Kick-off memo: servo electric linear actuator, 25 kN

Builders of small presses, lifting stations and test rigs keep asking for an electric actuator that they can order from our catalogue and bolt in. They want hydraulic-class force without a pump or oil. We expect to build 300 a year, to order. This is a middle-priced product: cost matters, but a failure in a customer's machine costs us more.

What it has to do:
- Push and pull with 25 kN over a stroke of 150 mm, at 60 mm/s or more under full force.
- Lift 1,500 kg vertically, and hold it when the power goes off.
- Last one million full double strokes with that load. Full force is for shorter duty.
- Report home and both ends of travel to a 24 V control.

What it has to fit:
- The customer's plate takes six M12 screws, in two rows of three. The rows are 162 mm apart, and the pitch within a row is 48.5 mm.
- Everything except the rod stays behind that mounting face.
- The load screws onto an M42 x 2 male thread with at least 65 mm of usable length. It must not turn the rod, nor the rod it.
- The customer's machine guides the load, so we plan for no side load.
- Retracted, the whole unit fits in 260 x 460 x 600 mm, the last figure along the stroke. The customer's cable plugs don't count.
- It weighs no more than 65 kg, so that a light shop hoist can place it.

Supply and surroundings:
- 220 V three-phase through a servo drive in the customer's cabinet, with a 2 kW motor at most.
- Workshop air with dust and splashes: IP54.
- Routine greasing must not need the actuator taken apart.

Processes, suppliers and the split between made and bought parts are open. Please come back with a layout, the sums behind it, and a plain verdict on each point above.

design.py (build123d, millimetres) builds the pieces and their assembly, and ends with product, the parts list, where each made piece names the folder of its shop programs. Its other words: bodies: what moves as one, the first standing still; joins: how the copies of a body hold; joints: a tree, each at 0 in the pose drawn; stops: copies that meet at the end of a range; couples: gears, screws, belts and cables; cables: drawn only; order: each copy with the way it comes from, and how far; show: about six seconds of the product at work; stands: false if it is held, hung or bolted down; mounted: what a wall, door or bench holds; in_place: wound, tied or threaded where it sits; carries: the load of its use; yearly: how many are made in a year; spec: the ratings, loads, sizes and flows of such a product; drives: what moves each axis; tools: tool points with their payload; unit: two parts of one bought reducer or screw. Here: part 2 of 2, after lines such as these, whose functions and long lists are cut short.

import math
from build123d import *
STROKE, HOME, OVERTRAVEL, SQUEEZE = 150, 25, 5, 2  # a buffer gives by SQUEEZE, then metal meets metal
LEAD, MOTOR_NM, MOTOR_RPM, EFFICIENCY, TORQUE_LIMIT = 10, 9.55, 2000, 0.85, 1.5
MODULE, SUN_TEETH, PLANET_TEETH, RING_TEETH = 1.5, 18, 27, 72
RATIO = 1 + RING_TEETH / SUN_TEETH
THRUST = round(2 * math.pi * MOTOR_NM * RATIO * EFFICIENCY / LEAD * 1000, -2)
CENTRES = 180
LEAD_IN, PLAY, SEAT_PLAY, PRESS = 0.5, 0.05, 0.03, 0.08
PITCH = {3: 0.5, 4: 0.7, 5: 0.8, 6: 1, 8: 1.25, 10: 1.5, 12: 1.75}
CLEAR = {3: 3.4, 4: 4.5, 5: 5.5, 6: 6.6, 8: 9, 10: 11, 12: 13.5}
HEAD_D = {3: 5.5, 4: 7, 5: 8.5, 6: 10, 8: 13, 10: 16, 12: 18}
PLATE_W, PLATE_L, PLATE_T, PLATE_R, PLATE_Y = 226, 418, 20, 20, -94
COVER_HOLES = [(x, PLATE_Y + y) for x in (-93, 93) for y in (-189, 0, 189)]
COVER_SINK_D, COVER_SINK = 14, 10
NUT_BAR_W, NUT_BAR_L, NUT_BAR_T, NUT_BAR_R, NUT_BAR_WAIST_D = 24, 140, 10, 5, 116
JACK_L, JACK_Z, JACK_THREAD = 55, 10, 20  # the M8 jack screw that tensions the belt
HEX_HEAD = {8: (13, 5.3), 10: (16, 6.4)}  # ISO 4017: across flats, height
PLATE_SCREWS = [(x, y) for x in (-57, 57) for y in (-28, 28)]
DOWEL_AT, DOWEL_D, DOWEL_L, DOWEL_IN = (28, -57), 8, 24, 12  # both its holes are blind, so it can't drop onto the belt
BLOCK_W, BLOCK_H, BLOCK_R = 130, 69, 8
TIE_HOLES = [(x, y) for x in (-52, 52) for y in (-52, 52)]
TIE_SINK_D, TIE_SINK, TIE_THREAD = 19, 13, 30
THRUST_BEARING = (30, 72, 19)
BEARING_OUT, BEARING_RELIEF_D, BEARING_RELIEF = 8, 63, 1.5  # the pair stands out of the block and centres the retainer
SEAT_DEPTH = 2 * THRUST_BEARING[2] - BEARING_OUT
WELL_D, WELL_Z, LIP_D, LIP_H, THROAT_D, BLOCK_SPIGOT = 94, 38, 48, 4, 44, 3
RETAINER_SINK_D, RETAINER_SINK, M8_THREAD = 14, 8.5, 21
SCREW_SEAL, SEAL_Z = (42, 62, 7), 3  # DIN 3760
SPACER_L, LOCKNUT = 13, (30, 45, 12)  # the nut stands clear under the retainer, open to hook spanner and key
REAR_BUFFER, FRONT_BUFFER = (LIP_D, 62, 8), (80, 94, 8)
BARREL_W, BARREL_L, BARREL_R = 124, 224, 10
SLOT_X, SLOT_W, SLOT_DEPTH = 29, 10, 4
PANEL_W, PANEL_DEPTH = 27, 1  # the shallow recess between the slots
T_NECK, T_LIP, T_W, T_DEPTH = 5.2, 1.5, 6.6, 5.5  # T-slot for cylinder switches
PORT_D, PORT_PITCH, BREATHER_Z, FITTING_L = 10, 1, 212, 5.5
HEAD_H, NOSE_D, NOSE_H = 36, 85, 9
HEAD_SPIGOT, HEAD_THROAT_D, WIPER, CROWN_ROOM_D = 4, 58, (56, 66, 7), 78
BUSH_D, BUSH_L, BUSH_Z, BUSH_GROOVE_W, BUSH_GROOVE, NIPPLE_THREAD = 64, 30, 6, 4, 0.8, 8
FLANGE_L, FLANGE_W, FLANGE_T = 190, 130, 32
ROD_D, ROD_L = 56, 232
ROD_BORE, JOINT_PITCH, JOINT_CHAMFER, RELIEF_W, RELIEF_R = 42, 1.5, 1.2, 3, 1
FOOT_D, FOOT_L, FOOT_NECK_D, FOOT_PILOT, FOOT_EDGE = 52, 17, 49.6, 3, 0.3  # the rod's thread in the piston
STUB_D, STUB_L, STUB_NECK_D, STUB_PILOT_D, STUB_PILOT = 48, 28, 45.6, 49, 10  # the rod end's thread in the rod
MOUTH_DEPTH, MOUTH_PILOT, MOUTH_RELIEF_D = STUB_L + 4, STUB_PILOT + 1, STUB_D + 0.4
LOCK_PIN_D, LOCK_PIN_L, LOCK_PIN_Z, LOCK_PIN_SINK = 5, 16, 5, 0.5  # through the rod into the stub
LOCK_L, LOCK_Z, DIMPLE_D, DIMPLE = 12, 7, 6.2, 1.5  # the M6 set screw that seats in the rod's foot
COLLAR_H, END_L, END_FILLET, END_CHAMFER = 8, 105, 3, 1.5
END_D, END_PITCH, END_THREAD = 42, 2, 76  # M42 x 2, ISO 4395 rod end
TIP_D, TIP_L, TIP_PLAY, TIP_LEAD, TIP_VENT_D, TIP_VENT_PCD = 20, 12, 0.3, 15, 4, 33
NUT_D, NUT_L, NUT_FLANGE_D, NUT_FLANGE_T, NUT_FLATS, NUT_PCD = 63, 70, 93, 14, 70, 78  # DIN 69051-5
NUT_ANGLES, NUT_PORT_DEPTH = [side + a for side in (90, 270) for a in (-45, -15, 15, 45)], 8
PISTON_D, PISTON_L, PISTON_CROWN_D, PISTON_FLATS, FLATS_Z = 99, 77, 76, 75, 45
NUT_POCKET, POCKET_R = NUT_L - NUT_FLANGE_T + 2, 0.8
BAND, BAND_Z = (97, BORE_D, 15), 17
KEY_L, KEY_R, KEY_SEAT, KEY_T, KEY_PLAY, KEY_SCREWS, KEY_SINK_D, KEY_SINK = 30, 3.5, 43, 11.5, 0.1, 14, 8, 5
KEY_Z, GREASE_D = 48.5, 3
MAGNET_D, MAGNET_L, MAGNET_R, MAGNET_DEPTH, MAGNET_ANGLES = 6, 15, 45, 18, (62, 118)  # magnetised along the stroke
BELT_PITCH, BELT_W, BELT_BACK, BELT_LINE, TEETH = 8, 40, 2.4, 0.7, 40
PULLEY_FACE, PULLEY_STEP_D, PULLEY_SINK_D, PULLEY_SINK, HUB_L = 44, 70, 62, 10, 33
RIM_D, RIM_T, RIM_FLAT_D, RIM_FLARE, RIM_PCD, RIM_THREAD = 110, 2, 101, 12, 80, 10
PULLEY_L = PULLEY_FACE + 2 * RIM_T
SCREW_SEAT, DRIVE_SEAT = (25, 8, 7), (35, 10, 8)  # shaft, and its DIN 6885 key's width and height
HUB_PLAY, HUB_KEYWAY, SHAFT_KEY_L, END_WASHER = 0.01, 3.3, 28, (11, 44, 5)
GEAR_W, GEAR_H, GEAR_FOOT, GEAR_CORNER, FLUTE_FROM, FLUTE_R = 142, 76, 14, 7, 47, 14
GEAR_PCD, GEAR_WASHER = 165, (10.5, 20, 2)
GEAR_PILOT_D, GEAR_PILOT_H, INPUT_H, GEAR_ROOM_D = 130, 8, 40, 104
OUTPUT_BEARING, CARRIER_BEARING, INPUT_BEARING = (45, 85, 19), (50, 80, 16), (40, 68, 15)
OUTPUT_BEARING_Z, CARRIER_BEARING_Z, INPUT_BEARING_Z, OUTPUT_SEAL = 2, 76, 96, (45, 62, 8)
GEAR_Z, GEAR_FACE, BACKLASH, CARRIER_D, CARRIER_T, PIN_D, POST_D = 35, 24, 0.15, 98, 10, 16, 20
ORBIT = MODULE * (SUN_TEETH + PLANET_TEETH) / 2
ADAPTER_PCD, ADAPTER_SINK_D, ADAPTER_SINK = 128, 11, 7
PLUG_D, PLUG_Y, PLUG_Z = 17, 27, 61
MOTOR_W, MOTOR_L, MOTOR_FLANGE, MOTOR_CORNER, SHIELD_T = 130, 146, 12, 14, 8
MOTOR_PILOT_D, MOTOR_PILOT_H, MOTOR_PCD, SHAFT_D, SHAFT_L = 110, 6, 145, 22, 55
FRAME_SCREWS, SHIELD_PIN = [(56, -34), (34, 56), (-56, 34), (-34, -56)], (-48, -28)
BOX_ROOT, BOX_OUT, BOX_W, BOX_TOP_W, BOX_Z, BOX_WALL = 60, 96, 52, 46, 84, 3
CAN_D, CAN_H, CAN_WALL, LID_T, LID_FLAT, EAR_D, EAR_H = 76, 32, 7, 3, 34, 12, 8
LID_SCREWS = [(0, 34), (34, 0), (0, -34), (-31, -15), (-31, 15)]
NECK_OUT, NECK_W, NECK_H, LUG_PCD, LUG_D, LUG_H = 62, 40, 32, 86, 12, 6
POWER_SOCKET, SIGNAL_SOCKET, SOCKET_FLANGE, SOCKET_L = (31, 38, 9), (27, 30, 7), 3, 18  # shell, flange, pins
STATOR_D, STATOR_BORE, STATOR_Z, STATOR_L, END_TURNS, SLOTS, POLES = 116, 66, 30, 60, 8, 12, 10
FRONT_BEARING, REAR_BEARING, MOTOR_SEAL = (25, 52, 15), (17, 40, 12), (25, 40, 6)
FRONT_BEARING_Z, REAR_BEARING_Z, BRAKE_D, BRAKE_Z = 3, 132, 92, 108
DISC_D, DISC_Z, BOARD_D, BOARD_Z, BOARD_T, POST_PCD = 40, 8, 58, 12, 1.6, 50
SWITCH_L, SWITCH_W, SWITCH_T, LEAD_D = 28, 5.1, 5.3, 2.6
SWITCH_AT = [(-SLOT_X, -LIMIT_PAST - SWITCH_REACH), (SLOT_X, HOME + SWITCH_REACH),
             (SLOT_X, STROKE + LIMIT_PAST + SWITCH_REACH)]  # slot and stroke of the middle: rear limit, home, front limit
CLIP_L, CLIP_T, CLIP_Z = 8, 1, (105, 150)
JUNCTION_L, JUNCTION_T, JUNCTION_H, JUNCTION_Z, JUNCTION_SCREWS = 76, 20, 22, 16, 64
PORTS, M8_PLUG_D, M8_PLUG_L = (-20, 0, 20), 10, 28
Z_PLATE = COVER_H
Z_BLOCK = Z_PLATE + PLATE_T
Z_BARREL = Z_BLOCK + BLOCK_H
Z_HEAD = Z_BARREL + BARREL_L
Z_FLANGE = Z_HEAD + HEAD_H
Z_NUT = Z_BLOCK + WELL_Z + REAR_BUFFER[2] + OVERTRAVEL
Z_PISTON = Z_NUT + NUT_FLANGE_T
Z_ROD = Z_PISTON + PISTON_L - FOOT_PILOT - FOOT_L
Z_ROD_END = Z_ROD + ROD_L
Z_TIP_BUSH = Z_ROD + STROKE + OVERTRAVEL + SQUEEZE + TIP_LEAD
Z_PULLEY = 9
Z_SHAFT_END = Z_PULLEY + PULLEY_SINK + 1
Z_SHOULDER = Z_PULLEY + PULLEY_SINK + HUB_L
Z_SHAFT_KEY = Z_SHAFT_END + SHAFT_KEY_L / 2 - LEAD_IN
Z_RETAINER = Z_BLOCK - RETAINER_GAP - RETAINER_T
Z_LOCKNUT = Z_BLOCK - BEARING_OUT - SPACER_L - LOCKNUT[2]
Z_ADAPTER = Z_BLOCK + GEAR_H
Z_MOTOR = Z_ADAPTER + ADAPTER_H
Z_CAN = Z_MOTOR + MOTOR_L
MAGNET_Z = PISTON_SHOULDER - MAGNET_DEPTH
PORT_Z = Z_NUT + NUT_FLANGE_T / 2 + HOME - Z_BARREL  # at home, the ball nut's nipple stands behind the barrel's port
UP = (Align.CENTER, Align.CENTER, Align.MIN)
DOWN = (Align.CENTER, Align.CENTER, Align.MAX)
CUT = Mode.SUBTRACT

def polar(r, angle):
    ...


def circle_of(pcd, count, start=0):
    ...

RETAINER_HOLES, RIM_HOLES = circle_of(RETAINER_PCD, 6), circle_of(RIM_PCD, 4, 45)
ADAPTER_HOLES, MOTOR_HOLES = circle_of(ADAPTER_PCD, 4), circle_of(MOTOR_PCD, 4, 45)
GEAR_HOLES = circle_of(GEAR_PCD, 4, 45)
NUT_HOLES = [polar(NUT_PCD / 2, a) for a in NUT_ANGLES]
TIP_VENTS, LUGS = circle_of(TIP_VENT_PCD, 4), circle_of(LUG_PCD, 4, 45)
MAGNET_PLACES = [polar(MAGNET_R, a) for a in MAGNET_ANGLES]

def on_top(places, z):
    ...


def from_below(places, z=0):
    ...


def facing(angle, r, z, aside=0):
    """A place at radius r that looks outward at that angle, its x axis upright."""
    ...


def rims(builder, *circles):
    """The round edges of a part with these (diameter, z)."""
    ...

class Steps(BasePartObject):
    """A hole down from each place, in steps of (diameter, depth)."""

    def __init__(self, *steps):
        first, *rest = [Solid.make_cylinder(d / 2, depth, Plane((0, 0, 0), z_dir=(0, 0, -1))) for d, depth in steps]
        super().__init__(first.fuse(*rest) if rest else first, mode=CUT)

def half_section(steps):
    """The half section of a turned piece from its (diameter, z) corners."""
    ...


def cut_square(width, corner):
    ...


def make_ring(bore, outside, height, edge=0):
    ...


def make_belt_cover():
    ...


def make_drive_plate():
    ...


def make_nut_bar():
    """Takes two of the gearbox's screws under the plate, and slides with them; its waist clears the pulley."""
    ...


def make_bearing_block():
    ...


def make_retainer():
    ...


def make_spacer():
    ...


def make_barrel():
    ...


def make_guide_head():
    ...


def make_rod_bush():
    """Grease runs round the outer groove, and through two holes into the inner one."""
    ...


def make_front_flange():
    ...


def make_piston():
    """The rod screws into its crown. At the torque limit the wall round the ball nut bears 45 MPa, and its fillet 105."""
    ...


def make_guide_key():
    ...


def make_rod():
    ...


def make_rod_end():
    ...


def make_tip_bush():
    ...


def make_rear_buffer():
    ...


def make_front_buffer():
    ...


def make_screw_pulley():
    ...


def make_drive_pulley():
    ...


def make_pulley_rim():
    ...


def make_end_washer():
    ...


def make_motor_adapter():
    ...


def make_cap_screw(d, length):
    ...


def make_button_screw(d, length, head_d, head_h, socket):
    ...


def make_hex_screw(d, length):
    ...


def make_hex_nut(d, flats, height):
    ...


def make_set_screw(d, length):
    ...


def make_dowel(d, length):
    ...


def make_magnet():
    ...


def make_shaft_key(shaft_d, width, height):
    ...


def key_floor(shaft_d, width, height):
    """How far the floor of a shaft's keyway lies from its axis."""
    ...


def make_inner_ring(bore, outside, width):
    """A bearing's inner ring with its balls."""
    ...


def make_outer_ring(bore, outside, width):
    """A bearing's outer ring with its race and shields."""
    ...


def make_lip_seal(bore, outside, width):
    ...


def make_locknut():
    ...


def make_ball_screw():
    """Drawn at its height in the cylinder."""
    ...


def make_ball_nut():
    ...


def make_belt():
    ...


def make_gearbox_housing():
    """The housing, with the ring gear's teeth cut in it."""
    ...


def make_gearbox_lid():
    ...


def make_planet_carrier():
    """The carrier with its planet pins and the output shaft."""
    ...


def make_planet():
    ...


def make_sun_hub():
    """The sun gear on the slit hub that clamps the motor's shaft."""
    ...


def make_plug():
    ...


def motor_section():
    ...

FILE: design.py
def make_front_shield():
    top = FRONT_BEARING_Z + FRONT_BEARING[2]
    with BuildPart() as shield:
        extrude(cut_square(MOTOR_W, MOTOR_CORNER), MOTOR_FLANGE)
        Cylinder((MOTOR_PILOT_D - PLAY) / 2, MOTOR_PILOT_H, align=DOWN)
        chamfer(rims(shield, (MOTOR_PILOT_D - PLAY, -MOTOR_PILOT_H)), LEAD_IN)
        Cylinder(FRONT_BEARING[1] / 2 + 5, top, align=UP)
        with Locations((0, 0, top)):
            Steps(FRONT_BEARING[1:], (MOTOR_SEAL[1], top + MOTOR_PILOT_H))
        with Locations(MOTOR_HOLES):
            Hole(CLEAR[8] / 2)
    return shield.part


def make_motor_frame():
    """The ribbed frame with its terminal box."""
    top = MOTOR_L - SHIELD_T
    with BuildPart() as frame:
        extrude(Pos(0, 0, MOTOR_FLANGE) * motor_section(), top - MOTOR_FLANGE)
        for out, width in ((BOX_ROOT, BOX_W), (BOX_OUT, BOX_TOP_W)):
            with BuildSketch(Plane(facing(180, out, BOX_Z))):
                RectangleRounded(width, width, 2)
        loft()
        with BuildSketch(Plane(facing(180, MOTOR_W / 2, BOX_Z))):
            RectangleRounded(BOX_TOP_W - 2 * BOX_WALL, BOX_TOP_W - 2 * BOX_WALL, 2)
        extrude(amount=BOX_OUT - BOX_WALL - MOTOR_W / 2, mode=CUT)
        with Locations(facing(180, BOX_OUT, BOX_Z)):
            Steps((POWER_SOCKET[0] - 6, BOX_WALL))
        with Locations(facing(180, MOTOR_W / 2, STATOR_Z + STATOR_L + END_TURNS)):
            Box(14, 32, MOTOR_W / 4, align=DOWN, mode=CUT)
        Hole(STATOR_D / 2)
        with Locations(on_top(FRAME_SCREWS, top)):
            Steps((5, 14))
    return frame.part


def make_rear_shield():
    with BuildPart() as shield:
        extrude(Pos(0, 0, MOTOR_L - SHIELD_T) * motor_section(), SHIELD_T)
        with Locations((0, 0, MOTOR_L)):
            Cylinder(BRAKE_D / 2, MOTOR_L - REAR_BEARING_Z, align=DOWN)
        with Locations(from_below([(0, 0)], REAR_BEARING_Z)):
            Steps(REAR_BEARING[1:], (REAR_BEARING[1] - 6, MOTOR_L))
        with Locations(FRAME_SCREWS):
            Hole(CLEAR[5] / 2)
        with Locations(on_top([SHIELD_PIN], MOTOR_L)):
            Steps((4, SHIELD_T - 1))
        with Locations(on_top(LUGS, MOTOR_L)):
            Steps((4, SHIELD_T))
    return shield.part


def make_stator():
    with BuildPart() as stator:
        with BuildSketch(Plane.XY.offset(STATOR_Z)):
            Circle(STATOR_D / 2)
            Circle(STATOR_BORE / 2, mode=CUT)
            with PolarLocations(0, SLOTS, 180 / SLOTS):
                Polygon((36, -4.5), (51, -8.5), (51, 8.5), (36, 4.5), align=None, mode=CUT)
            with PolarLocations(STATOR_BORE / 2, SLOTS, 180 / SLOTS):
                Rectangle(8, 2, mode=CUT)
        extrude(amount=STATOR_L)
    return stator.part


def make_winding():
    """Twelve tooth coils and the ring that connects them."""
    tooth_w, coil_w = 10.2, 17.4
    with BuildPart() as winding:
        for k in range(SLOTS):
            with BuildSketch(Plane(facing(360 * k / SLOTS, 37, STATOR_Z + STATOR_L / 2))):
                RectangleRounded(STATOR_L + 2 * END_TURNS, coil_w, 7)
                Rectangle(STATOR_L, tooth_w, mode=CUT)
            extrude(amount=13)
        with Locations((0, 0, STATOR_Z + STATOR_L + END_TURNS - 1)):
            add(make_ring(80, 96, 5))
    return winding.part


def make_rotor():
    """The shaft with its magnets and the brake's hub."""
    front, rear, core_d = FRONT_BEARING[0], REAR_BEARING[0], STATOR_BORE - 9
    ledge, top = FRONT_BEARING_Z + FRONT_BEARING[2], MOTOR_L + DISC_Z + 1
    with BuildPart() as rotor:
        revolve(half_section([
            (0, -SHAFT_L), (SHAFT_D, -SHAFT_L), (SHAFT_D, -MOTOR_PILOT_H), (front, -MOTOR_PILOT_H), (front, ledge), (front + 5, ledge),
            (front + 5, STATOR_Z), (core_d, STATOR_Z), (core_d, STATOR_Z + STATOR_L), (rear + 5, STATOR_Z + STATOR_L),
            (rear + 5, REAR_BEARING_Z), (rear, REAR_BEARING_Z), (rear, MOTOR_L), (8, MOTOR_L), (8, top), (0, top)]), Axis.Z)
        chamfer(rims(rotor, (SHAFT_D, -SHAFT_L)), 1)
        with Locations((0, 0, STATOR_Z)), PolarLocations(core_d / 2 + 1, POLES):
            Box(4.4, 14, STATOR_L, align=UP)
    return rotor.part


def make_brake():
    """Coil body, armature and pressure plate of the spring brake."""
    with BuildPart() as brake:
        revolve(half_section([(36, BRAKE_Z), (BRAKE_D, BRAKE_Z), (BRAKE_D, REAR_BEARING_Z), (44, REAR_BEARING_Z), (44, BRAKE_Z + 7),
                              (78, BRAKE_Z + 7), (78, BRAKE_Z + 3), (36, BRAKE_Z + 3)]), Axis.Z)
    return brake.part


def make_brake_disc():
    return make_ring(REAR_BEARING[0] + 5, 74, 3.6)


def make_encoder_housing():
    with BuildPart() as can:
        Cylinder(CAN_D / 2, CAN_H, align=UP)
        with BuildSketch():
            with Locations((-NECK_OUT / 2, 0)):
                RectangleRounded(NECK_OUT, NECK_W, 1)
        extrude(amount=NECK_H)
        with BuildSketch():
            with PolarLocations(LUG_PCD / 2 - 3, 4, 45):
                SlotCenterToCenter(6, LUG_D)
        extrude(amount=LUG_H)
        with Locations(on_top(LID_SCREWS, CAN_H)):
            Cylinder(EAR_D / 2, EAR_H, align=DOWN)
        with Locations((0, 0, CAN_H)):
            Steps((CAN_D - 2 * CAN_WALL, CAN_H - 3), (REAR_BEARING[0], CAN_H))
        with Locations(circle_of(POST_PCD, 3)):
            Cylinder(2.5, BOARD_Z, align=UP)
        with Locations(facing(180, NECK_OUT, NECK_H / 2)):
            Steps((SIGNAL_SOCKET[0] - 6, NECK_OUT - BOARD_D / 2))
        with Locations(LUGS):
            Hole(CLEAR[4] / 2)
        with Locations(on_top(LID_SCREWS, CAN_H)):
            Steps((3, 9))
    return can.part


def make_encoder_lid():
    with BuildPart() as lid:
        with BuildSketch():
            Circle(CAN_D / 2)
            with Locations((-LID_FLAT - CAN_D / 2, 0)):
                Rectangle(CAN_D, CAN_D, mode=CUT)
        extrude(amount=LID_T)
        chamfer(lid.edges().group_by(Axis.Z)[-1], LEAD_IN)
        with Locations(on_top(LID_SCREWS, LID_T)):
            Steps((HEAD_D[3] + 3, LID_T - 1), (CLEAR[3], LID_T))
    return lid.part


def make_encoder_disc():
    with BuildPart() as disc:
        Cylinder(DISC_D / 2, 1, align=UP)
        Cylinder(7, 4, align=DOWN)
        Hole(4)
    return disc.part


def make_encoder_board():
    with BuildPart() as board:
        Cylinder(BOARD_D / 2, BOARD_T, align=UP)
        with Locations((16, 0, 0)):
            Box(6, 8, 2, align=DOWN)  # read head
        with Locations((4, 0, BOARD_T)):
            Box(12, 12, 1.6, align=UP)  # interpolator
        with Locations((0, 17, BOARD_T), (0, -17, BOARD_T)):
            Box(10, 4, 1.6, align=UP)  # line driver, memory
        with Locations((-16, 0, BOARD_T)):
            Box(6, 14, 6, align=UP)  # header
    return board.part


def make_socket(shell_d, flange_w, pins):
    """A keyed MIL-C-5015 box receptacle."""
    with BuildPart() as socket:
        with BuildSketch():
            RectangleRounded(flange_w, flange_w, 3)
        extrude(amount=SOCKET_FLANGE)
        Cylinder(shell_d / 2, SOCKET_L, align=UP)
        Cylinder(shell_d / 2 - 3, BOX_WALL, align=DOWN)
        with Locations((0, 0, SOCKET_L)):
            Steps((shell_d - 5, SOCKET_L - 5))
        with Locations(on_top([(0, 0)] + circle_of(shell_d / 2, pins - 1), 5)):
            Cylinder(0.8, 9, align=UP)
        with Locations((shell_d / 2 - 2.5, 0, 5)):
            Box(2, 2, SOCKET_L - 6, align=UP)
        with Locations((0, 0, SOCKET_FLANGE)), GridLocations(flange_w - 6, flange_w - 6, 2, 2):
            Cylinder(2.2, 1.5, align=UP)
    return socket.part


def make_socket_cap(shell_d, flange_w, pins):
    with BuildPart() as cap:
        Cylinder(shell_d / 2 + 1.5, SOCKET_L - 4, align=UP)
        fillet(cap.edges().group_by(Axis.Z)[-1], 2)
        Cone(shell_d / 2 + 3.5, shell_d / 2 + 1.5, 5, align=UP)
        with Locations(from_below([(0, 0)])):
            Steps((shell_d + 0.6, SOCKET_L - 5))
        with Locations((0, 0, 2), (0, 0, 7)):
            add(make_ring(shell_d - 2 * PLAY, shell_d + 1, 2))
    return cap.part


def make_fitting(flats, height, ball=0):
    """An M6 grease nipple, or without its ball a breather."""
    with BuildPart() as fitting:
        with BuildSketch():
            RegularPolygon(flats / 2, 6, major_radius=False)
        extrude(amount=height)
        Cylinder(3, FITTING_L, align=DOWN)
        if ball:
            Cylinder(2.2, height + ball / 2, align=UP)
            with Locations((0, 0, height + ball * 0.7)):
                Sphere(ball / 2)
        Hole(1)
    return fitting.part


def make_funnel_nipple(flats=9, height=3):
    with BuildPart() as nipple:
        with BuildSketch():
            RegularPolygon(flats / 2, 6, major_radius=False)
        extrude(amount=height)
        Cylinder(4, FITTING_L, align=DOWN)
        with Locations((0, 0, height)):
            CounterSinkHole(1, 3, counter_sink_angle=120)
    return nipple.part


def make_port_plug(head_d=14, head_h=3):
    with BuildPart() as plug:
        Cylinder(head_d / 2, head_h, align=UP)
        chamfer(rims(plug, (head_d, head_h)), LEAD_IN)
        Cylinder(PORT_D / 2, FITTING_L, align=DOWN)
        with BuildSketch(Plane.XY.offset(head_h)):
            RegularPolygon(2.5, 6, major_radius=False)
        extrude(amount=-5, mode=CUT)
    return plug.part


def make_switch():  # it drops into its slot; the cam that its screw turns under the lips is left out
    with BuildPart() as switch:
        Box(SWITCH_L, SWITCH_W, SWITCH_T, align=UP)
        with Locations((-SWITCH_L / 2 + 4, 0, SWITCH_T)):
            Steps((1.5, 2))
    return switch.part


def make_lead_clip():
    with BuildPart() as clip:
        Box(CLIP_L, SLOT_W, SLOT_DEPTH, align=UP)
        Box(CLIP_L, SLOT_W - 2 * CLIP_T, SLOT_DEPTH - CLIP_T, align=UP, mode=CUT)
    return clip.part


def make_junction_box():
    """Three M8 sockets on top and one M12 trunk socket at the end."""
    with BuildPart() as box:
        with BuildSketch():
            RectangleRounded(JUNCTION_H, JUNCTION_L, 3)
        extrude(amount=JUNCTION_T)
        with Locations([Pos(-JUNCTION_H / 2, y, JUNCTION_T / 2) * Rot(0, -90, 0) for y in PORTS]):
            Steps((8, 8))
        with Locations(Pos(0, -JUNCTION_L / 2, JUNCTION_T / 2) * Rot(90, 0, 0)):
            Cylinder(6, 12, align=UP)
            with Locations((0, 0, 12)):
                Steps((9, 9))
        with Locations([(0, s * JUNCTION_SCREWS / 2, JUNCTION_T) for s in (-1, 1)]):
            Steps((KEY_SINK_D, 3), (CLEAR[4], JUNCTION_T))
    return box.part


def make_switch_plug():
    with BuildPart() as plug:
        Cylinder(4, 6, align=DOWN)
        Cylinder(M8_PLUG_D / 2, M8_PLUG_L - 8, align=UP)
        with Locations((0, 0, M8_PLUG_L - 8)):
            Cone(M8_PLUG_D / 2 - 1, 2.5, 8, align=UP)
    return plug.part


DRIVE = Pos(0, -CENTRES, 0)
GEARBOX, MOTOR, CAN = (DRIVE * Pos(0, 0, z) for z in (Z_BLOCK, Z_MOTOR, Z_CAN))
PULLEYS = (Pos(0, 0, Z_PULLEY), DRIVE * Pos(0, 0, Z_PULLEY))
PLANET_ANGLES = (0, 120, 240)
POWER_AT, SIGNAL_AT = MOTOR * facing(180, BOX_OUT, BOX_Z), CAN * facing(180, NECK_OUT, NECK_H / 2)
SWITCH_Y = BARREL_W / 2 - SLOT_DEPTH - T_DEPTH
SWITCHES = [(x, Z_PISTON + MAGNET_Z + MAGNET_L / 2 + at) for x, at in SWITCH_AT]
Z_PORTS = Z_BLOCK + JUNCTION_Z + JUNCTION_H / 2
Y_PORTS = (BLOCK_W + JUNCTION_T) / 2

if __name__ == "__main__":
    tie_screw, rim_screw, rim = make_cap_screw(12, 80), make_button_screw(4, 10, 7.6, 2.2, 2.5), make_pulley_rim()
    m8_screw, plate_screw, nut_screw = make_cap_screw(8, 30), make_cap_screw(8, 35), make_button_screw(8, 30, 14, 4.4, 5)
    cover_screw, gearbox_screw, adapter_screw = make_cap_screw(8, 70), make_cap_screw(10, 45), make_cap_screw(6, 100)
    end_screw, key_screw, junction_screw = make_hex_screw(10, 25), make_cap_screw(4, 16), make_cap_screw(4, 25)
    frame_screw, lug_screw, lid_screw = make_cap_screw(5, 20), make_cap_screw(4, 12), make_cap_screw(3, 8)
    thrust_inner, thrust_outer = make_inner_ring(*THRUST_BEARING), make_outer_ring(*THRUST_BEARING)
    guide_key, magnet, planet, switch, switch_plug = make_guide_key(), make_magnet(), make_planet(), make_switch(), make_switch_plug()
    end_washer, nut_bar, motor_washer, lead_clip = make_end_washer(), make_nut_bar(), make_ring(8.4, 16, 1.6), make_lead_clip()
    gearbox_washer = make_ring(*GEAR_WASHER)
    thrust_places = [Pos(0, 0, Z_BLOCK - BEARING_OUT + k * THRUST_BEARING[2]) for k in (0, 1)]
    key_z = Z_PISTON + KEY_Z
    flip = Rot(180, 0, 0)
    rim_places = (Pos(0, 0, RIM_T) * flip, Pos(0, 0, RIM_T + PULLEY_FACE))
    assembly = Compound(children=[
        make_belt_cover(),  # Belt cover-1
        Pos(0, 0, Z_PLATE) * make_drive_plate(),  # Drive plate-1
        Pos(0, 0, Z_BLOCK) * make_bearing_block(),  # Bearing block-1
        Pos(0, 0, Z_BARREL) * make_barrel(),  # Barrel-1
        Pos(0, 0, Z_HEAD) * make_guide_head(),  # Guide head-1
        Pos(0, 0, Z_FLANGE) * make_front_flange(),  # Front flange-1
        Pos(0, 0, Z_HEAD + BUSH_Z) * make_rod_bush(),  # Rod bush-1
        Pos(0, 0, Z_FLANGE + NOSE_H - WIPER[2]) * make_lip_seal(*WIPER),  # Wiper-1
        Pos(0, 0, Z_HEAD - FRONT_BUFFER[2]) * make_front_buffer(),  # Front buffer-1
        Pos(0, 0, Z_BLOCK + WELL_Z) * make_rear_buffer(),  # Rear buffer-1
        *[p * tie_screw for p in from_below(TIE_HOLES, Z_BLOCK + TIE_SINK)],  # Rear screw
        *[p * tie_screw for p in on_top(TIE_HOLES, Z_FLANGE + FLANGE_T - TIE_SINK)],  # Flange screw
        *[p * plate_screw for p in from_below(PLATE_SCREWS, Z_PLATE)],  # Plate screw
        *[p * cover_screw for p in from_below(COVER_HOLES, COVER_SINK)],  # Cover screw
        Pos(*DOWEL_AT, Z_BLOCK + DOWEL_IN - DOWEL_L) * make_dowel(DOWEL_D, DOWEL_L),  # Dowel-1
        facing(90, BLOCK_W / 2, Z_HEAD + BUSH_Z + BUSH_L / 2) * make_fitting(7, 3, 6.5),  # Grease nipple-1
        facing(90, BARREL_W / 2 - PANEL_DEPTH, Z_BARREL + PORT_Z) * make_port_plug(),  # Port plug-1
        facing(90, BARREL_W / 2 - PANEL_DEPTH, Z_BARREL + BREATHER_Z) * make_fitting(10, 4),  # Breather-1
        facing(270, CENTRES - GEAR_W / 2 - HEX_HEAD[8][1], Z_BLOCK + JACK_Z) * make_hex_screw(8, JACK_L),  # Jack screw-1
        facing(270, BLOCK_W / 2, Z_BLOCK + JACK_Z) * make_hex_nut(8, 13, 6.8),  # Jack nut-1
        *[p * thrust_outer for p in thrust_places],  # Thrust bearing outer
        *[p * thrust_inner for p in thrust_places],  # Thrust bearing inner
        Pos(0, 0, Z_RETAINER) * make_retainer(),  # Retainer-1
        Pos(0, 0, Z_RETAINER + SEAL_Z) * make_lip_seal(*SCREW_SEAL),  # Screw seal-1
        *[p * m8_screw for p in from_below(RETAINER_HOLES, Z_RETAINER + RETAINER_SINK)],  # Retainer screw
        make_ball_screw(),  # Ball screw-1
        Pos(0, 0, Z_LOCKNUT + LOCKNUT[2]) * make_spacer(),  # Spacer-1
        Pos(0, 0, Z_LOCKNUT) * make_locknut(),  # Locknut-1
        Pos(0, 0, Z_TIP_BUSH) * make_tip_bush(),  # Tip bush-1
        Pos(0, 0, Z_TIP_BUSH + TIP_L) * make_ring(8.4, 24, 2),  # Tip washer-1
        Pos(0, 0, Z_TIP_BUSH + TIP_L + 2) * make_button_screw(8, 16, 14, 4.4, 5),  # Tip screw-1
        Pos(0, 0, Z_NUT) * make_ball_nut(),  # Ball nut-1
        facing(90, NUT_FLANGE_D / 2, Z_NUT + NUT_FLANGE_T / 2) * make_funnel_nipple(),  # Nut nipple-1
        *[p * nut_screw for p in from_below(NUT_HOLES, Z_NUT)],  # Nut screw
        Pos(0, 0, Z_PISTON) * make_piston(),  # Piston-1
        Pos(0, 0, Z_PISTON + BAND_Z) * make_ring(BAND[0], BAND[1] - 2 * PLAY, BAND[2]),  # Wear band-1
        *[facing(a, KEY_SEAT, key_z) * guide_key for a in (90, 270)],  # Guide key
        *[facing(a, KEY_SEAT + KEY_T - KEY_SINK, key_z + s * KEY_SCREWS / 2) * key_screw for a in (90, 270) for s in (-1, 1)],  # Key screw
        *[p * magnet for p in on_top(MAGNET_PLACES, Z_PISTON + MAGNET_Z)],  # Magnet
        Pos(0, 0, Z_ROD) * make_rod(),  # Rod-1
        Pos(0, 0, Z_ROD_END) * make_rod_end(),  # Rod end-1
        facing(0, FOOT_D / 2 - DIMPLE + LOCK_L, Z_ROD + LOCK_Z) * make_set_screw(6, LOCK_L),  # Lock screw-1
        facing(0, ROD_D / 2 - LOCK_PIN_SINK - LOCK_PIN_L, Z_ROD_END - LOCK_PIN_Z) * make_dowel(LOCK_PIN_D, LOCK_PIN_L),  # Lock pin-1
        PULLEYS[0] * make_screw_pulley(),  # Screw pulley-1
        PULLEYS[1] * make_drive_pulley(),  # Drive pulley-1
        facing(0, key_floor(*SCREW_SEAT), Z_SHAFT_KEY) * make_shaft_key(*SCREW_SEAT),  # Screw key-1
        DRIVE * facing(0, key_floor(*DRIVE_SEAT), Z_SHAFT_KEY) * make_shaft_key(*DRIVE_SEAT),  # Drive key-1
        *[p * q * rim for p in PULLEYS for q in rim_places],  # Pulley rim
        *[p * q * rim_screw for p in PULLEYS for q in from_below(RIM_HOLES) + on_top(RIM_HOLES, PULLEY_L)],  # Rim screw
        *[p * Pos(0, 0, PULLEY_SINK - END_WASHER[2]) * end_washer for p in PULLEYS],  # End washer
        *[p * Pos(0, 0, PULLEY_SINK - END_WASHER[2]) * flip * end_screw for p in PULLEYS],  # End screw
        Pos(0, 0, Z_PULLEY + RIM_T + (PULLEY_FACE - BELT_W) / 2) * make_belt(),  # Belt-1
        GEARBOX * make_gearbox_housing(),  # Gearbox housing-1
        GEARBOX * Pos(0, 0, GEAR_H) * make_gearbox_lid(),  # Gearbox lid-1
        GEARBOX * Pos(0, 0, -GEAR_PILOT_H) * make_lip_seal(*OUTPUT_SEAL),  # Output seal-1
        GEARBOX * make_planet_carrier(),  # Planet carrier-1
        *[GEARBOX * Pos(*polar(ORBIT, a), GEAR_Z) * Rot(0, 0, a) * planet for a in PLANET_ANGLES],  # Planet
        GEARBOX * make_sun_hub(),  # Sun hub-1
        GEARBOX * facing(180, 9, GEAR_H + PLUG_Z, -PLUG_Y) * make_cap_screw(8, 25),  # Clamp screw-1
        GEARBOX * Pos(0, 0, OUTPUT_BEARING_Z) * make_outer_ring(*OUTPUT_BEARING),  # Output bearing outer-1
        GEARBOX * Pos(0, 0, OUTPUT_BEARING_Z) * make_inner_ring(*OUTPUT_BEARING),  # Output bearing inner-1
        GEARBOX * Pos(0, 0, CARRIER_BEARING_Z) * make_outer_ring(*CARRIER_BEARING),  # Carrier bearing outer-1
        GEARBOX * Pos(0, 0, CARRIER_BEARING_Z) * make_inner_ring(*CARRIER_BEARING),  # Carrier bearing inner-1
        GEARBOX * Pos(0, 0, INPUT_BEARING_Z) * make_outer_ring(*INPUT_BEARING),  # Input bearing outer-1
        GEARBOX * Pos(0, 0, INPUT_BEARING_Z) * make_inner_ring(*INPUT_BEARING),  # Input bearing inner-1
        *[GEARBOX * p * gearbox_washer for p in on_top(GEAR_HOLES, GEAR_FOOT)],  # Gearbox washer
        *[GEARBOX * p * gearbox_screw for p in on_top(GEAR_HOLES, GEAR_FOOT + GEAR_WASHER[2])],  # Gearbox screw
        *[DRIVE * Pos(0, 0, Z_PLATE - NUT_BAR_T) * Rot(0, 0, a) * nut_bar for a in (0, 180)],  # Nut bar
        DRIVE * Pos(0, 0, Z_ADAPTER) * make_motor_adapter(),  # Motor adapter-1
        *[MOTOR * p * adapter_screw for p in on_top(ADAPTER_HOLES, -ADAPTER_SINK)],  # Adapter screw
        DRIVE * facing(180, GEAR_W / 2, Z_ADAPTER + PLUG_Z, -PLUG_Y) * make_plug(),  # Access plug-1
        MOTOR * make_front_shield(),  # Motor front shield-1
        MOTOR * make_motor_frame(),  # Motor frame-1
        MOTOR * make_rear_shield(),  # Motor rear shield-1
        MOTOR * make_stator(),  # Motor stator-1
        MOTOR * make_winding(),  # Motor winding-1
        MOTOR * make_rotor(),  # Motor rotor-1
        MOTOR * Pos(0, 0, -MOTOR_PILOT_H) * make_lip_seal(*MOTOR_SEAL),  # Motor seal-1
        MOTOR * Pos(0, 0, FRONT_BEARING_Z) * make_outer_ring(*FRONT_BEARING),  # Front bearing outer-1
        MOTOR * Pos(0, 0, FRONT_BEARING_Z) * make_inner_ring(*FRONT_BEARING),  # Front bearing inner-1
        MOTOR * Pos(0, 0, REAR_BEARING_Z) * make_outer_ring(*REAR_BEARING),  # Rear bearing outer-1
        MOTOR * Pos(0, 0, REAR_BEARING_Z) * make_inner_ring(*REAR_BEARING),  # Rear bearing inner-1
        MOTOR * make_brake(),  # Brake-1
        MOTOR * Pos(0, 0, BRAKE_Z + 3.2) * make_brake_disc(),  # Brake disc-1
        CAN * make_encoder_housing(),  # Encoder housing-1
        CAN * Pos(0, 0, DISC_Z) * make_encoder_disc(),  # Encoder disc-1
        CAN * Pos(0, 0, BOARD_Z) * make_encoder_board(),  # Encoder board-1
        CAN * Pos(0, 0, CAN_H) * make_encoder_lid(),  # Encoder lid-1
        *[CAN * p * frame_screw for p in on_top(FRAME_SCREWS, 0)],  # Frame screw
        CAN * Pos(*SHIELD_PIN, 1 - SHIELD_T) * make_dowel(4, SHIELD_T),  # Shield pin-1
        *[CAN * p * lug_screw for p in on_top(LUGS, LUG_H)],  # Lug screw
        *[CAN * p * lid_screw for p in on_top(LID_SCREWS, CAN_H + 1)],  # Lid screw
        POWER_AT * make_socket(*POWER_SOCKET),  # Power socket-1
        SIGNAL_AT * make_socket(*SIGNAL_SOCKET),  # Encoder socket-1
        POWER_AT * Pos(0, 0, 5) * make_socket_cap(*POWER_SOCKET),  # Power cap-1
        SIGNAL_AT * Pos(0, 0, 5) * make_socket_cap(*SIGNAL_SOCKET),  # Encoder cap-1
        *[MOTOR * p * motor_washer for p in on_top(MOTOR_HOLES, MOTOR_FLANGE)],  # Motor washer
        *[MOTOR * p * m8_screw for p in on_top(MOTOR_HOLES, MOTOR_FLANGE + 1.6)],  # Motor screw
        *[facing(90, SWITCH_Y, z, -x) * switch for x, z in SWITCHES],  # Switch
        *[facing(90, BARREL_W / 2 - SLOT_DEPTH, Z_BARREL + z, -SLOT_X) * lead_clip for z in CLIP_Z],  # Lead clip
        facing(90, BLOCK_W / 2, Z_BLOCK + JUNCTION_Z) * make_junction_box(),  # Junction box-1
        *[facing(90, BLOCK_W / 2 + JUNCTION_T - 3, Z_BLOCK + JUNCTION_Z, s * JUNCTION_SCREWS / 2) * junction_screw for s in (-1, 1)],  # Junction screw
        *[Pos(x, Y_PORTS, Z_PORTS) * switch_plug for x in PORTS],  # Switch plug
    ])


def copies(name, count, first=1):
    return [f"{name}-{k}" for k in range(first, first + count)]


def one(*names):
    return [f"{name}-1" for name in names]


def put(what, way, travel):
    return {"put": [what] if isinstance(what, str) else what, "from": list(way), "travel": travel}


def thread(d, start, end, male=False, pitch=None):
    return {"male": male, "d": d, "pitch": pitch or PITCH[d], "from": list(start), "to": list(end)}


def axial_thread(d, z0, z1, male=False, pitch=None):
    return thread(d, (0, 0, z0), (0, 0, z1), male, pitch)


def made(folder, material, finish, **more):
    return {"folder": folder, "material": material, "finish": finish, **more}


def bought(name, material, finish, grams, **more):
    return {"bought": name, "material": material, "finish": finish, "grams": grams, **more}


def standard(name):
    return {"bought": name, "finish": "blackened steel"}


def lead(d, colour, *points):
    return {"d": d, "finish": f"{colour} rubber", "through": [["frame", list(at), list(way)] for at, way in points]}


def in_motor(x, y, z):
    return x, y - CENTRES, z + Z_MOTOR


ABOVE, BELOW, BACK, FRONT, LEFT, RIGHT = (0, 0, 1), (0, 0, -1), (0, 1, 0), (0, -1, 0), (-1, 0, 0), (1, 0, 0)
ALLOY, ANODISED = "aluminium 6061-T6", "aluminium"
SERVO = "AC servo motor 130 frame 2 kW 220 V 11 A 2000 rpm with 24 V 15 N m brake and 17-bit absolute encoder"
REDUCER = "planetary gearbox 142 frame 5:1 with clamp hub and short output shaft"
BALL_SCREW = "ball screw 40 x 10 C7 with flanged nut, ends machined"
THRUST_PAIR = "angular contact ball bearing 7306 B 30 x 72 x 19, sealed and greased for life, matched for preload"
GEARBOX_PARTS = one("Gearbox housing", "Gearbox lid", "Output seal", "Planet carrier", "Sun hub", "Clamp screw",
                    "Output bearing outer", "Output bearing inner", "Carrier bearing outer", "Carrier bearing inner",
                    "Input bearing outer", "Input bearing inner") + copies("Planet", 3)
MOTOR_PARTS = one("Motor front shield", "Motor frame", "Motor rear shield", "Motor stator", "Motor winding", "Motor rotor",
                  "Motor seal", "Front bearing outer", "Front bearing inner", "Rear bearing outer", "Rear bearing inner",
                  "Brake", "Brake disc", "Encoder housing", "Encoder disc", "Encoder board", "Encoder lid", "Power socket",
                  "Encoder socket", "Shield pin") + copies("Frame screw", 4) + copies("Lug screw", 4) + copies("Lid screw", 5)
PIN_X, RING_Z = BOX_WALL - BOX_OUT, STATOR_Z + STATOR_L + END_TURNS + 1.5
SLOT_Y, PLUG_TOP = (BARREL_W - SLOT_DEPTH - CLIP_T) / 2, Z_PORTS + M8_PLUG_L
SWITCH_TAILS = [((x, SWITCH_Y + SWITCH_T / 2, z - SWITCH_L / 2), BELOW) for x, z in SWITCHES]

product = {
    "name": "Folded servo electric cylinder",
    "yearly": 300,
    "pieces": {
        "Belt cover": made("belt_cover", "aluminium A356", "black paint"),
        "Drive plate": made("drive_plate", ALLOY, ANODISED),
        "Bearing block": made("bearing_block", ALLOY, ANODISED),
        "Barrel": made("barrel", "aluminium 6063-T6", ANODISED),
        "Guide head": made("guide_head", ALLOY, ANODISED),
        "Front flange": made("front_flange", "steel C45", "zinc steel"),
        "Rod bush": made("rod_bush", "phosphor bronze", "bronze"),
        "Front buffer": made("front_buffer", "rubber NBR", "black rubber"),  # 90 Shore A
        "Rear buffer": made("rear_buffer", "rubber NBR", "black rubber"),  # 90 Shore A
        "Retainer": made("retainer", "steel C45", "blackened steel"),
        "Spacer": made("spacer", "steel C45", "steel"),
        "Tip bush": made("tip_bush", "acetal (POM)", "white plastic"),

        "Piston": made("piston", "aluminium 7075-T6", "aluminium",  # it must not be magnetic
                       threads=[axial_thread(FOOT_D, PISTON_L - FOOT_PILOT, NUT_POCKET, False, JOINT_PITCH)]),
        "Guide key": made("guide_key", "acetal (POM)", "white plastic"),
        "Rod": made("rod", "steel C45", "chrome",
                    threads=[axial_thread(FOOT_D, 0, FOOT_L - RELIEF_W, True, JOINT_PITCH),
                             axial_thread(STUB_D, ROD_L - MOUTH_PILOT, ROD_L - MOUTH_DEPTH + RELIEF_W, False, JOINT_PITCH)]),
        "Rod end": made("rod_end", "alloy steel 42CrMo4", "steel",
                        threads=[axial_thread(STUB_D, -STUB_L, -STUB_PILOT - RELIEF_W, True, JOINT_PITCH),
                                 axial_thread(END_D, END_L - END_THREAD, END_L, True, END_PITCH)]),
        "Screw pulley": made("screw_pulley", "steel C45", "blackened steel"),
        "Drive pulley": made("drive_pulley", "steel C45", "blackened steel"),
        "Nut bar": made("nut_bar", "mild steel S235", "zinc steel"),
        "Pulley rim": made("pulley_rim", "steel DC01", "zinc steel"),
        "End washer": made("end_washer", "steel C45", "blackened steel"),  # hardened and tempered, as it spans the hub's bore
        "Motor adapter": made("motor_adapter", ALLOY, ANODISED),

        "Ball screw": bought(BALL_SCREW, "steel", "steel", 2950, threads=[
            axial_thread(THRUST_BEARING[0], Z_SHOULDER, Z_LOCKNUT + LOCKNUT[2] + 3, True, 1.5),
            axial_thread(10, Z_SHAFT_END, Z_SHAFT_END + 24), axial_thread(8, Z_TIP_BUSH + TIP_L, Z_TIP_BUSH + TIP_L - 18)]),
        "Ball nut": bought(BALL_SCREW, "steel", "steel", 1250, threads=[
            thread(8, (0, NUT_FLANGE_D / 2, NUT_FLANGE_T / 2), (0, NUT_FLANGE_D / 2 - NUT_PORT_DEPTH, NUT_FLANGE_T / 2), False, 1)]),
        # A matched pair, back to back; each is drawn with an even race and shields
        "Thrust bearing outer": bought(THRUST_PAIR, "steel", "steel", 170),
        "Thrust bearing inner": bought(THRUST_PAIR, "steel", "steel", 170),
        "Locknut": bought("precision locknut M30 x 1.5, 45 x 12, with locking screws", "steel", "blackened steel", 80,
                          threads=[axial_thread(LOCKNUT[0], 0, LOCKNUT[2], False, 1.5)]),
        "Screw seal": bought("shaft seal DIN 3760 42 x 62 x 7 NBR", "rubber NBR", "black rubber", 16),
        "Wiper": bought("metal-cased rod wiper 56 x 66 x 7 polyurethane", "rubber", "black rubber", 14),
        "Wear band": bought("guide tape 15 x 1.5 bronze-filled PTFE, cut to length", "PTFE", "brown plastic", 20,
                            flexible=True),  # a strip with an open joint, drawn as a ring
        "Belt": bought("high-torque timing belt HTD 680-8M-40", "rubber", "black rubber", 170),
        "Screw key": bought("parallel key DIN 6885 B 8 x 7 x 28", "steel", "steel", 13),
        "Drive key": bought("parallel key DIN 6885 B 10 x 8 x 28", "steel", "steel", 19),
        "Tip washer": bought("large washer ISO 7093 M8", "steel", "zinc steel", 6),
        "Grease nipple": bought("grease nipple DIN 71412 A M6", "steel", "zinc steel", 3, threads=[axial_thread(6, 0, -FITTING_L, True)]),
        "Nut nipple": bought("funnel grease nipple DIN 3405 A M8 x 1", "steel", "zinc steel", 3, threads=[axial_thread(8, 0, -FITTING_L, True, 1)]),
        "Port plug": bought("short screw plug M10 x 1 with seal", "steel", "zinc steel", 6,
                            threads=[axial_thread(PORT_D, 0, -FITTING_L, True, PORT_PITCH)]),
        "Breather": bought("sintered breather M6", "brass", "brass", 4, threads=[axial_thread(6, 0, -FITTING_L, True)]),
        "Access plug": bought("ribbed blanking plug 17 mm", "LDPE", "black plastic", 1),
        "Power cap": bought("ribbed protective cap, shell size 20", "LDPE", "#c8a850 plastic", 3),
        "Encoder cap": bought("ribbed protective cap, shell size 18", "LDPE", "#c8a850 plastic", 2),
        "Switch": bought("drop-in magnetic cylinder switch for T-slot, 24 V PNP, with lead and clamp screw", "PA6", "black plastic", 6),
        "Lead clip": bought("cable clip for a 10 mm slot", "PA6", "black plastic", 0.2),
        "Switch plug": bought("M8 sensor plug, 3 pins, keyed", "TPU", "black plastic", 7, threads=[axial_thread(8, 0, -6, True, 1)]),
        "Junction box": bought("sensor junction box 24 V, three M8 sockets, M12 trunk socket", "PBT-GF30", "black plastic", 60, threads=[
            thread(8, (-JUNCTION_H / 2, y, JUNCTION_T / 2), (8 - JUNCTION_H / 2, y, JUNCTION_T / 2), False, 1) for y in PORTS]),

        "Gearbox housing": bought(REDUCER, "steel", "zinc steel", 6800,
                                  threads=[thread(6, (x, y, GEAR_H), (x, y, GEAR_H - 18)) for x, y in ADAPTER_HOLES]),
        "Gearbox lid": bought(REDUCER, "aluminium", "aluminium", 620),
        "Output seal": bought(REDUCER, "rubber NBR", "black rubber", 15),
        "Planet carrier": bought(REDUCER, "steel", "steel", 2480,
                                 threads=[axial_thread(10, Z_SHAFT_END - Z_BLOCK, Z_SHAFT_END - Z_BLOCK + 24)]),
        "Planet": bought(REDUCER, "steel", "blackened steel", 200),
        "Sun hub": bought(REDUCER, "steel", "steel", 1100),
        "Clamp screw": bought(REDUCER, "steel", "blackened steel", 17),
        "Output bearing outer": bought(REDUCER, "steel", "steel", 210),
        "Output bearing inner": bought(REDUCER, "steel", "steel", 210),
        "Carrier bearing outer": bought(REDUCER, "steel", "steel", 130),
        "Carrier bearing inner": bought(REDUCER, "steel", "steel", 130),
        "Input bearing outer": bought(REDUCER, "steel", "steel", 95),
        "Input bearing inner": bought(REDUCER, "steel", "steel", 95),

        "Motor front shield": bought(SERVO, "aluminium", "black paint", 610),
        "Motor frame": bought(SERVO, "aluminium", "black paint", 1350),
        "Motor rear shield": bought(SERVO, "aluminium", "black paint", 370),
        "Motor stator": bought(SERVO, "steel", "steel", 2170),
        "Motor winding": bought(SERVO, "copper", "copper", 900),
        "Motor rotor": bought(SERVO, "steel", "steel", 1880),
        "Motor seal": bought(SERVO, "rubber NBR", "black rubber", 7),
        "Front bearing outer": bought(SERVO, "steel", "steel", 65),
        "Front bearing inner": bought(SERVO, "steel", "steel", 65),
        "Rear bearing outer": bought(SERVO, "steel", "steel", 33),
        "Rear bearing inner": bought(SERVO, "steel", "steel", 32),
        "Brake": bought(SERVO, "steel", "zinc steel", 870),
        "Brake disc": bought(SERVO, "steel", "brown plastic", 60),
        "Encoder housing": bought(SERVO, "aluminium", "black paint", 215),
        "Encoder disc": bought(SERVO, "glass", "chrome", 5),
        "Encoder board": bought(SERVO, "FR4", "green plastic", 12),
        "Encoder lid": bought(SERVO, "aluminium", "black paint", 35),
        "Power socket": bought(SERVO, "aluminium", "black paint", 35),
        "Encoder socket": bought(SERVO, "aluminium", "black paint", 25),
        "Frame screw": bought(SERVO, "steel", "blackened steel", 5),
        "Shield pin": bought(SERVO, "steel", "steel", 1),
        "Lug screw": bought(SERVO, "steel", "blackened steel", 2),
        "Lid screw": bought(SERVO, "steel", "blackened steel", 1),

        "Rear screw": standard("ISO4762 M12x80"),
        "Flange screw": standard("ISO4762 M12x80"),
        "Plate screw": standard("ISO4762 M8x35"),
        "Cover screw": standard("ISO4762 M8x70"),
        "Retainer screw": standard("ISO4762 M8x30"),
        "Nut screw": standard("ISO7380 M8x30"),
        "Motor screw": standard("ISO4762 M8x30"),
        "Gearbox screw": standard("ISO4762 M10x45"),
        "Adapter screw": standard("ISO4762 M6x100"),
        "End screw": standard("ISO4017 M10x25"),
        "Jack screw": standard(f"ISO4017 M8x{JACK_L}"),
        "Jack nut": standard("ISO4032 M8"),
        "Lock screw": standard(f"ISO4026 M6x{LOCK_L}"),
        "Gearbox washer": standard("ISO7089 M10"),
        "Key screw": standard("ISO4762 M4x16"),
        "Junction screw": standard("ISO4762 M4x25"),
        "Rim screw": standard("ISO7380 M4x10"),
        "Tip screw": standard("ISO7380 M8x16"),
        "Motor washer": {"bought": "ISO7089 M8"},
        "Dowel": {"bought": "ISO2338 8x24"},
        "Lock pin": {"bought": f"ISO2338 {LOCK_PIN_D}x{LOCK_PIN_L}"},
        "Magnet": {"bought": f"MAGNET {MAGNET_D}x{MAGNET_L}"},
    },
    "bodies": {
        "frame": one("Belt cover", "Drive plate", "Bearing block", "Barrel"),
        "rod": one("Rod", "Rod end", "Piston", "Ball nut", "Nut nipple", "Wear band", "Lock screw", "Lock pin") + copies("Nut screw", 8)
        + copies("Guide key", 2) + copies("Key screw", 4) + copies("Magnet", 2),
        "screw": one("Ball screw", "Spacer", "Locknut", "Tip bush", "Tip washer", "Tip screw", "Screw pulley", "Screw key",
                     "End washer", "End screw") + copies("Thrust bearing inner", 2) + copies("Pulley rim", 2) + copies("Rim screw", 8),
        "carrier": one("Planet carrier", "Output bearing inner", "Carrier bearing inner", "Drive pulley", "Drive key")
        + ["End washer-2", "End screw-2"] + copies("Pulley rim", 2, 3) + copies("Rim screw", 8, 9),
        "rotor": one("Motor rotor", "Sun hub", "Clamp screw", "Input bearing inner", "Front bearing inner", "Rear bearing inner",
                     "Brake disc", "Encoder disc"),
        **{f"planet {k}": [f"Planet-{k}"] for k in (1, 2, 3)},
    },
    # Thread locker secures both joints of the rod, the retainer's screws, and every screw that turns or travels.
    # Torques in N m: rod 450 (43 kN of preload), locknut 60, M12 40, retainer 12, cover 6, other M8 15, gearbox M10 40,
    # pulley M10 35, M6 6, M4 2, in the guide keys 0.5.
    # Anaerobic sealant closes the faces between plate, block, barrel and head; it is no piece
    # Elastic sealant closes the cover's joint and, once the belt is set, the edge of the gearbox's foot and its washers; it is no piece either
    # The gearbox's foot slides on a film of grease. Bore, keyways and rod bore are greased at assembly.
    "joins": [
        ["Rod bush-1", "Guide head-1", "press"], ["Wiper-1", "Guide head-1", "press"], ["Screw seal-1", "Retainer-1", "press"],
        ["Front buffer-1", "Guide head-1", "glue"], ["Rear buffer-1", "Bearing block-1", "glue"],
        ["Dowel-1", "Bearing block-1", "press"],  # m6 in a reamed hole, drawn at its nominal size
        ["Lock pin-1", "Rod end-1", "press"],  # likewise
        ["Access plug-1", "Motor adapter-1", "press"],
        ["Power cap-1", "Power socket-1", "press"], ["Encoder cap-1", "Encoder socket-1", "press"],
        ["Sun hub-1", "Motor rotor-1", "clamp"],
        *[[magnet_copy, "Piston-1", "glue"] for magnet_copy in copies("Magnet", 2)],
        *[[in_slot, "Barrel-1", "clamp"] for in_slot in copies("Switch", 3) + copies("Lead clip", 2)],
    ],
    "joints": [
        {"name": "stroke", "type": "slide", "on": "frame", "moves": "rod", "at": [0, 0, Z_HEAD], "axis": ABOVE,
         "range": [-OVERTRAVEL, STROKE + OVERTRAVEL]},
        {"name": "screw", "type": "hinge", "on": "frame", "moves": "screw", "at": [0, 0, Z_BLOCK + SEAT_DEPTH / 2], "axis": ABOVE},
        {"name": "gearbox output", "type": "hinge", "on": "frame", "moves": "carrier", "at": [0, -CENTRES, Z_BLOCK + GEAR_Z], "axis": ABOVE},
        {"name": "motor", "type": "hinge", "on": "frame", "moves": "rotor", "at": in_motor(0, 0, STATOR_Z), "axis": ABOVE},
        *[{"name": f"planet {k}", "type": "hinge", "on": "carrier", "moves": f"planet {k}", "axis": ABOVE,
           "at": [polar(ORBIT, a)[0], polar(ORBIT, a)[1] - CENTRES, Z_BLOCK + GEAR_Z + GEAR_FACE / 2]} for k, a in enumerate(PLANET_ANGLES, 1)],
    ],
    "stops": [
        {"joint": "stroke", "at": -OVERTRAVEL, "between": ["Ball nut-1", "Rear buffer-1"]},
        {"joint": "stroke", "at": STROKE + OVERTRAVEL, "between": ["Piston-1", "Front buffer-1"]},
    ],
    "couples": [
        {"follows": "screw", "drive": "stroke", "ratio": -360 / LEAD, "between": ["Ball screw-1", "Ball nut-1"], "unit": True},
        {"follows": "gearbox output", "drive": "screw", "between": ["Drive pulley-1", "Screw pulley-1"], "belt": "Belt-1"},
        {"follows": "motor", "drive": "gearbox output", "ratio": RATIO, "between": ["Sun hub-1", "Planet carrier-1"], "unit": True},
        *[{"follows": f"planet {k}", "drive": "gearbox output", "ratio": -RING_TEETH / PLANET_TEETH,
           "between": [f"Planet-{k}", "Planet carrier-1"], "unit": True} for k in (1, 2, 3)],
    ],
    # Peak is the drive's torque limit, which belt and metal stops bear; the motor alone would give three times rated.
    # The buffers take a run-in at homing speed (20 mm/s, 4 J). From full speed (41 J) it is the limit switches that stop it:
    # they trip 4 mm before the buffers, and the drive needs 2 mm with the payload pulling.
    "drives": [{"joint": "stroke", "by": ["Motor stator-1", "Motor rotor-1"], "rated": THRUST, "peak": TORQUE_LIMIT * THRUST,
                "speed": round(MOTOR_RPM / RATIO * LEAD / 60), "brake": True}],
    "tools": [{"on": "Rod end-1", "at": [0, 0, Z_ROD_END + END_L], "payload_kg": 1500}],
    # Rails, all from the servo drive's cabinet, which is left out:
    #   220 V three-phase, 11 A rated, 17 A at the torque limit: inverter, power socket, three 2.5 mm2 leads, winding; earth to the frame.
    #   24 V, 0.8 A: the drive's brake output, power socket, two leads, brake coil. The brake closes without power and holds three times the payload.
    #   5 V, 0.2 A and the serial pair: the drive's feedback input, encoder socket, encoder lead, encoder board.
    #   24 V, 0.1 A: trunk socket, junction box, three plugs and leads, rear limit, home and front limit switch, to the drive's inputs and the customer's 24 V control; the limits go to the drive's own limit inputs.
    #   The breakers and fuses are in the cabinet. Gearbox, plate and barrel are earthed through their screws in bare threads.
    #   The stop button is on the cabinet: it takes the torque off through two channels and drops the brake.
    "cables": [
        *[lead(2.6, colour, (in_motor(PIN_X, y, BOX_Z + 5), RIGHT), (in_motor(-MOTOR_W / 2, y, RING_Z), RIGHT), (in_motor(-47.5, y, RING_Z), RIGHT))
          for y, colour in ((-4, "red"), (0, "white"), (4, "black"))],
        lead(2.6, "green", (in_motor(PIN_X, 0, BOX_Z - 6), RIGHT), (in_motor(-MOTOR_W / 2, 0, BOX_Z - 12), RIGHT)),
        *[lead(1.4, "yellow", (in_motor(PIN_X, y, BOX_Z + 2), RIGHT), (in_motor(-MOTOR_W / 2, y, RING_Z - 1), RIGHT),
               (in_motor(-52, y, BRAKE_Z), ABOVE), (in_motor(-45, y, BRAKE_Z + 14), RIGHT)) for y in (-9, 9)],
        lead(4, "grey", (in_motor(BOX_WALL - NECK_OUT, 0, MOTOR_L + NECK_H / 2), RIGHT), (in_motor(-19, 0, MOTOR_L + BOARD_Z + 5), RIGHT)),
        *[lead(LEAD_D, "black", tail, ((x, BLOCK_W / 2 - 1, Z_BARREL + 12), (0, 1, -1)), ((port, Y_PORTS, PLUG_TOP), BELOW))
          for tail, x, port in ((SWITCH_TAILS[0], -SLOT_X, PORTS[0]), (SWITCH_TAILS[1], SLOT_X, PORTS[2]))],
        lead(LEAD_D, "black", SWITCH_TAILS[2], ((SLOT_X, SLOT_Y, Z_BARREL + CLIP_Z[1] + CLIP_L), BELOW),
             ((SLOT_X, SLOT_Y, Z_BARREL + CLIP_Z[0] - CLIP_L), BELOW),
             ((SLOT_X, Y_PORTS - 3, Z_BARREL + 60), BELOW), ((PORTS[1], Y_PORTS, PLUG_TOP), BELOW)),
    ],
    "order": [
        {"put": ["Bearing block-1"]},
        put(["Thrust bearing outer-2", "Thrust bearing inner-2"], BELOW, 50),
        put(["Thrust bearing outer-1", "Thrust bearing inner-1"], BELOW, 30),
        {"group": "retainer", "steps": [{"put": ["Retainer-1"]}, put("Screw seal-1", ABOVE, 20)]},
        put("@retainer", BELOW, 20),
        put(copies("Retainer screw", 6), BELOW, 40),
        put("Rear buffer-1", ABOVE, 40),
        # A stud driver on the M42 tightens both of the rod's joints at once, against the piston's flats: nothing grips the chrome.
        # Pin hole and dimple are then drilled in place; each piece is drawn and made with its own
        {"group": "ram", "steps": [
            {"put": ["Piston-1"]},
            put("Rod-1", ABOVE, 30), put("Rod end-1", ABOVE, 40),
            put(one("Lock screw", "Lock pin"), RIGHT, 25),
            put(copies("Magnet", 2), ABOVE, 35),
            {"put": ["Wear band-1"], "in_place": "opened"},
            put("Guide key-1", BACK, 20), put(copies("Key screw", 2), BACK, 30),
            put("Guide key-2", FRONT, 20), put(copies("Key screw", 2, 3), FRONT, 30)]},
        {"group": "spindle", "steps": [
            {"put": one("Ball screw", "Ball nut")},
            put("Nut nipple-1", BACK, 15),
            put("Tip bush-1", ABOVE, 20), put("Tip washer-1", ABOVE, 10), put("Tip screw-1", ABOVE, 25),
            put("@ram", ABOVE, 260),
            put(copies("Nut screw", 8), BELOW, 150)]},
        put("@spindle", ABOVE, 150),
        put("Spacer-1", BELOW, 80), put("Locknut-1", BELOW, 60),  # a keyed sleeve on the pulley's seat holds the screw
        put("Barrel-1", ABOVE, 400),
        put(copies("Rear screw", 4), BELOW, 100),
        put(one("Port plug", "Breather"), BACK, 20),
        {"group": "head", "steps": [{"put": ["Guide head-1"]}, put("Rod bush-1", BELOW, 50), put("Wiper-1", ABOVE, 15),
                                    put("Front buffer-1", BELOW, 15), put("Grease nipple-1", BACK, 15)]},
        put("@head", ABOVE, 180),
        put("Front flange-1", ABOVE, 140),
        put(copies("Flange screw", 4), ABOVE, 100),
        {"group": "jack", "steps": [{"put": ["Jack screw-1"]}, put("Jack nut-1", BACK, 30)]},
        put("@jack", FRONT, 25),
        put("Dowel-1", BELOW, 20),
        put("Drive plate-1", BELOW, 70),
        put(copies("Plate screw", 4), BELOW, 50),
        put(GEARBOX_PARTS, ABOVE, 80),
        put(one("Screw key", "Drive key"), RIGHT, 20),
        {"group": "screw pulley", "steps": [{"put": ["Screw pulley-1"]}, put("Pulley rim-2", ABOVE, 15), put(copies("Rim screw", 4, 5), ABOVE, 20)]},
        put("@screw pulley", BELOW, 50),
        {"group": "drive pulley", "steps": [{"put": ["Drive pulley-1"]}, put("Pulley rim-4", ABOVE, 15), put(copies("Rim screw", 4, 13), ABOVE, 20)]},
        put("@drive pulley", BELOW, 50),
        put(copies("End washer", 2), BELOW, 25), put(copies("End screw", 2), BELOW, 45),
        put("Belt-1", BELOW, 55),  # it goes on slack, with the gearbox slid inward; drawn as set
        put(["Pulley rim-1", "Pulley rim-3"], BELOW, 10),
        put(copies("Rim screw", 4) + copies("Rim screw", 4, 9), BELOW, 20),
        # With these screws snug, the jack screw pushes the gearbox out to 700 N a span (a plucked span sounds 150 Hz);
        # they are then tightened from above, and the jack screw is locked.
        put("Nut bar-1", RIGHT, 70), put("Nut bar-2", LEFT, 70),
        put(copies("Gearbox washer", 4), ABOVE, 80), put(copies("Gearbox screw", 4), ABOVE, 120),
        put("Motor adapter-1", ABOVE, 90),
        put(copies("Adapter screw", 4), ABOVE, 120),
        put(MOTOR_PARTS, ABOVE, 70),
        put(copies("Motor washer", 4), ABOVE, 150), put(copies("Motor screw", 4), ABOVE, 170),
        put(one("Access plug", "Power cap", "Encoder cap"), LEFT, 25),
        put("Junction box-1", BACK, 20), put(copies("Junction screw", 2), BACK, 35),
        put(copies("Switch", 3), BACK, 15), put(copies("Lead clip", 2), BACK, 10), put(copies("Switch plug", 3), ABOVE, 10),
        put("Belt cover-1", BELOW, 70),
        put(copies("Cover screw", 6), BELOW, 85),
    ],
    "show": [{"move": {"stroke": STROKE}, "seconds": 2.5}, {"move": {"stroke": STROKE / 2}, "seconds": 1.5}, {"move": {"stroke": 0}, "seconds": 1.5}],
    "stands": False,
    "mounted": ["Front flange-1"],
    "carries": [{"on": ["Rod end-1"], "newtons": THRUST, "way": list(way)} for way in (BELOW, ABOVE)],
    "spec": {"grams": 58500, "volts": 220, "watts": 2000, "ip": 54,  # the mass is an estimate
             "size": [PLATE_W, PLATE_L, Z_ROD_END + END_L], "mates": [["Rod end-1", f"M{END_D}x{END_PITCH}"]]},
}
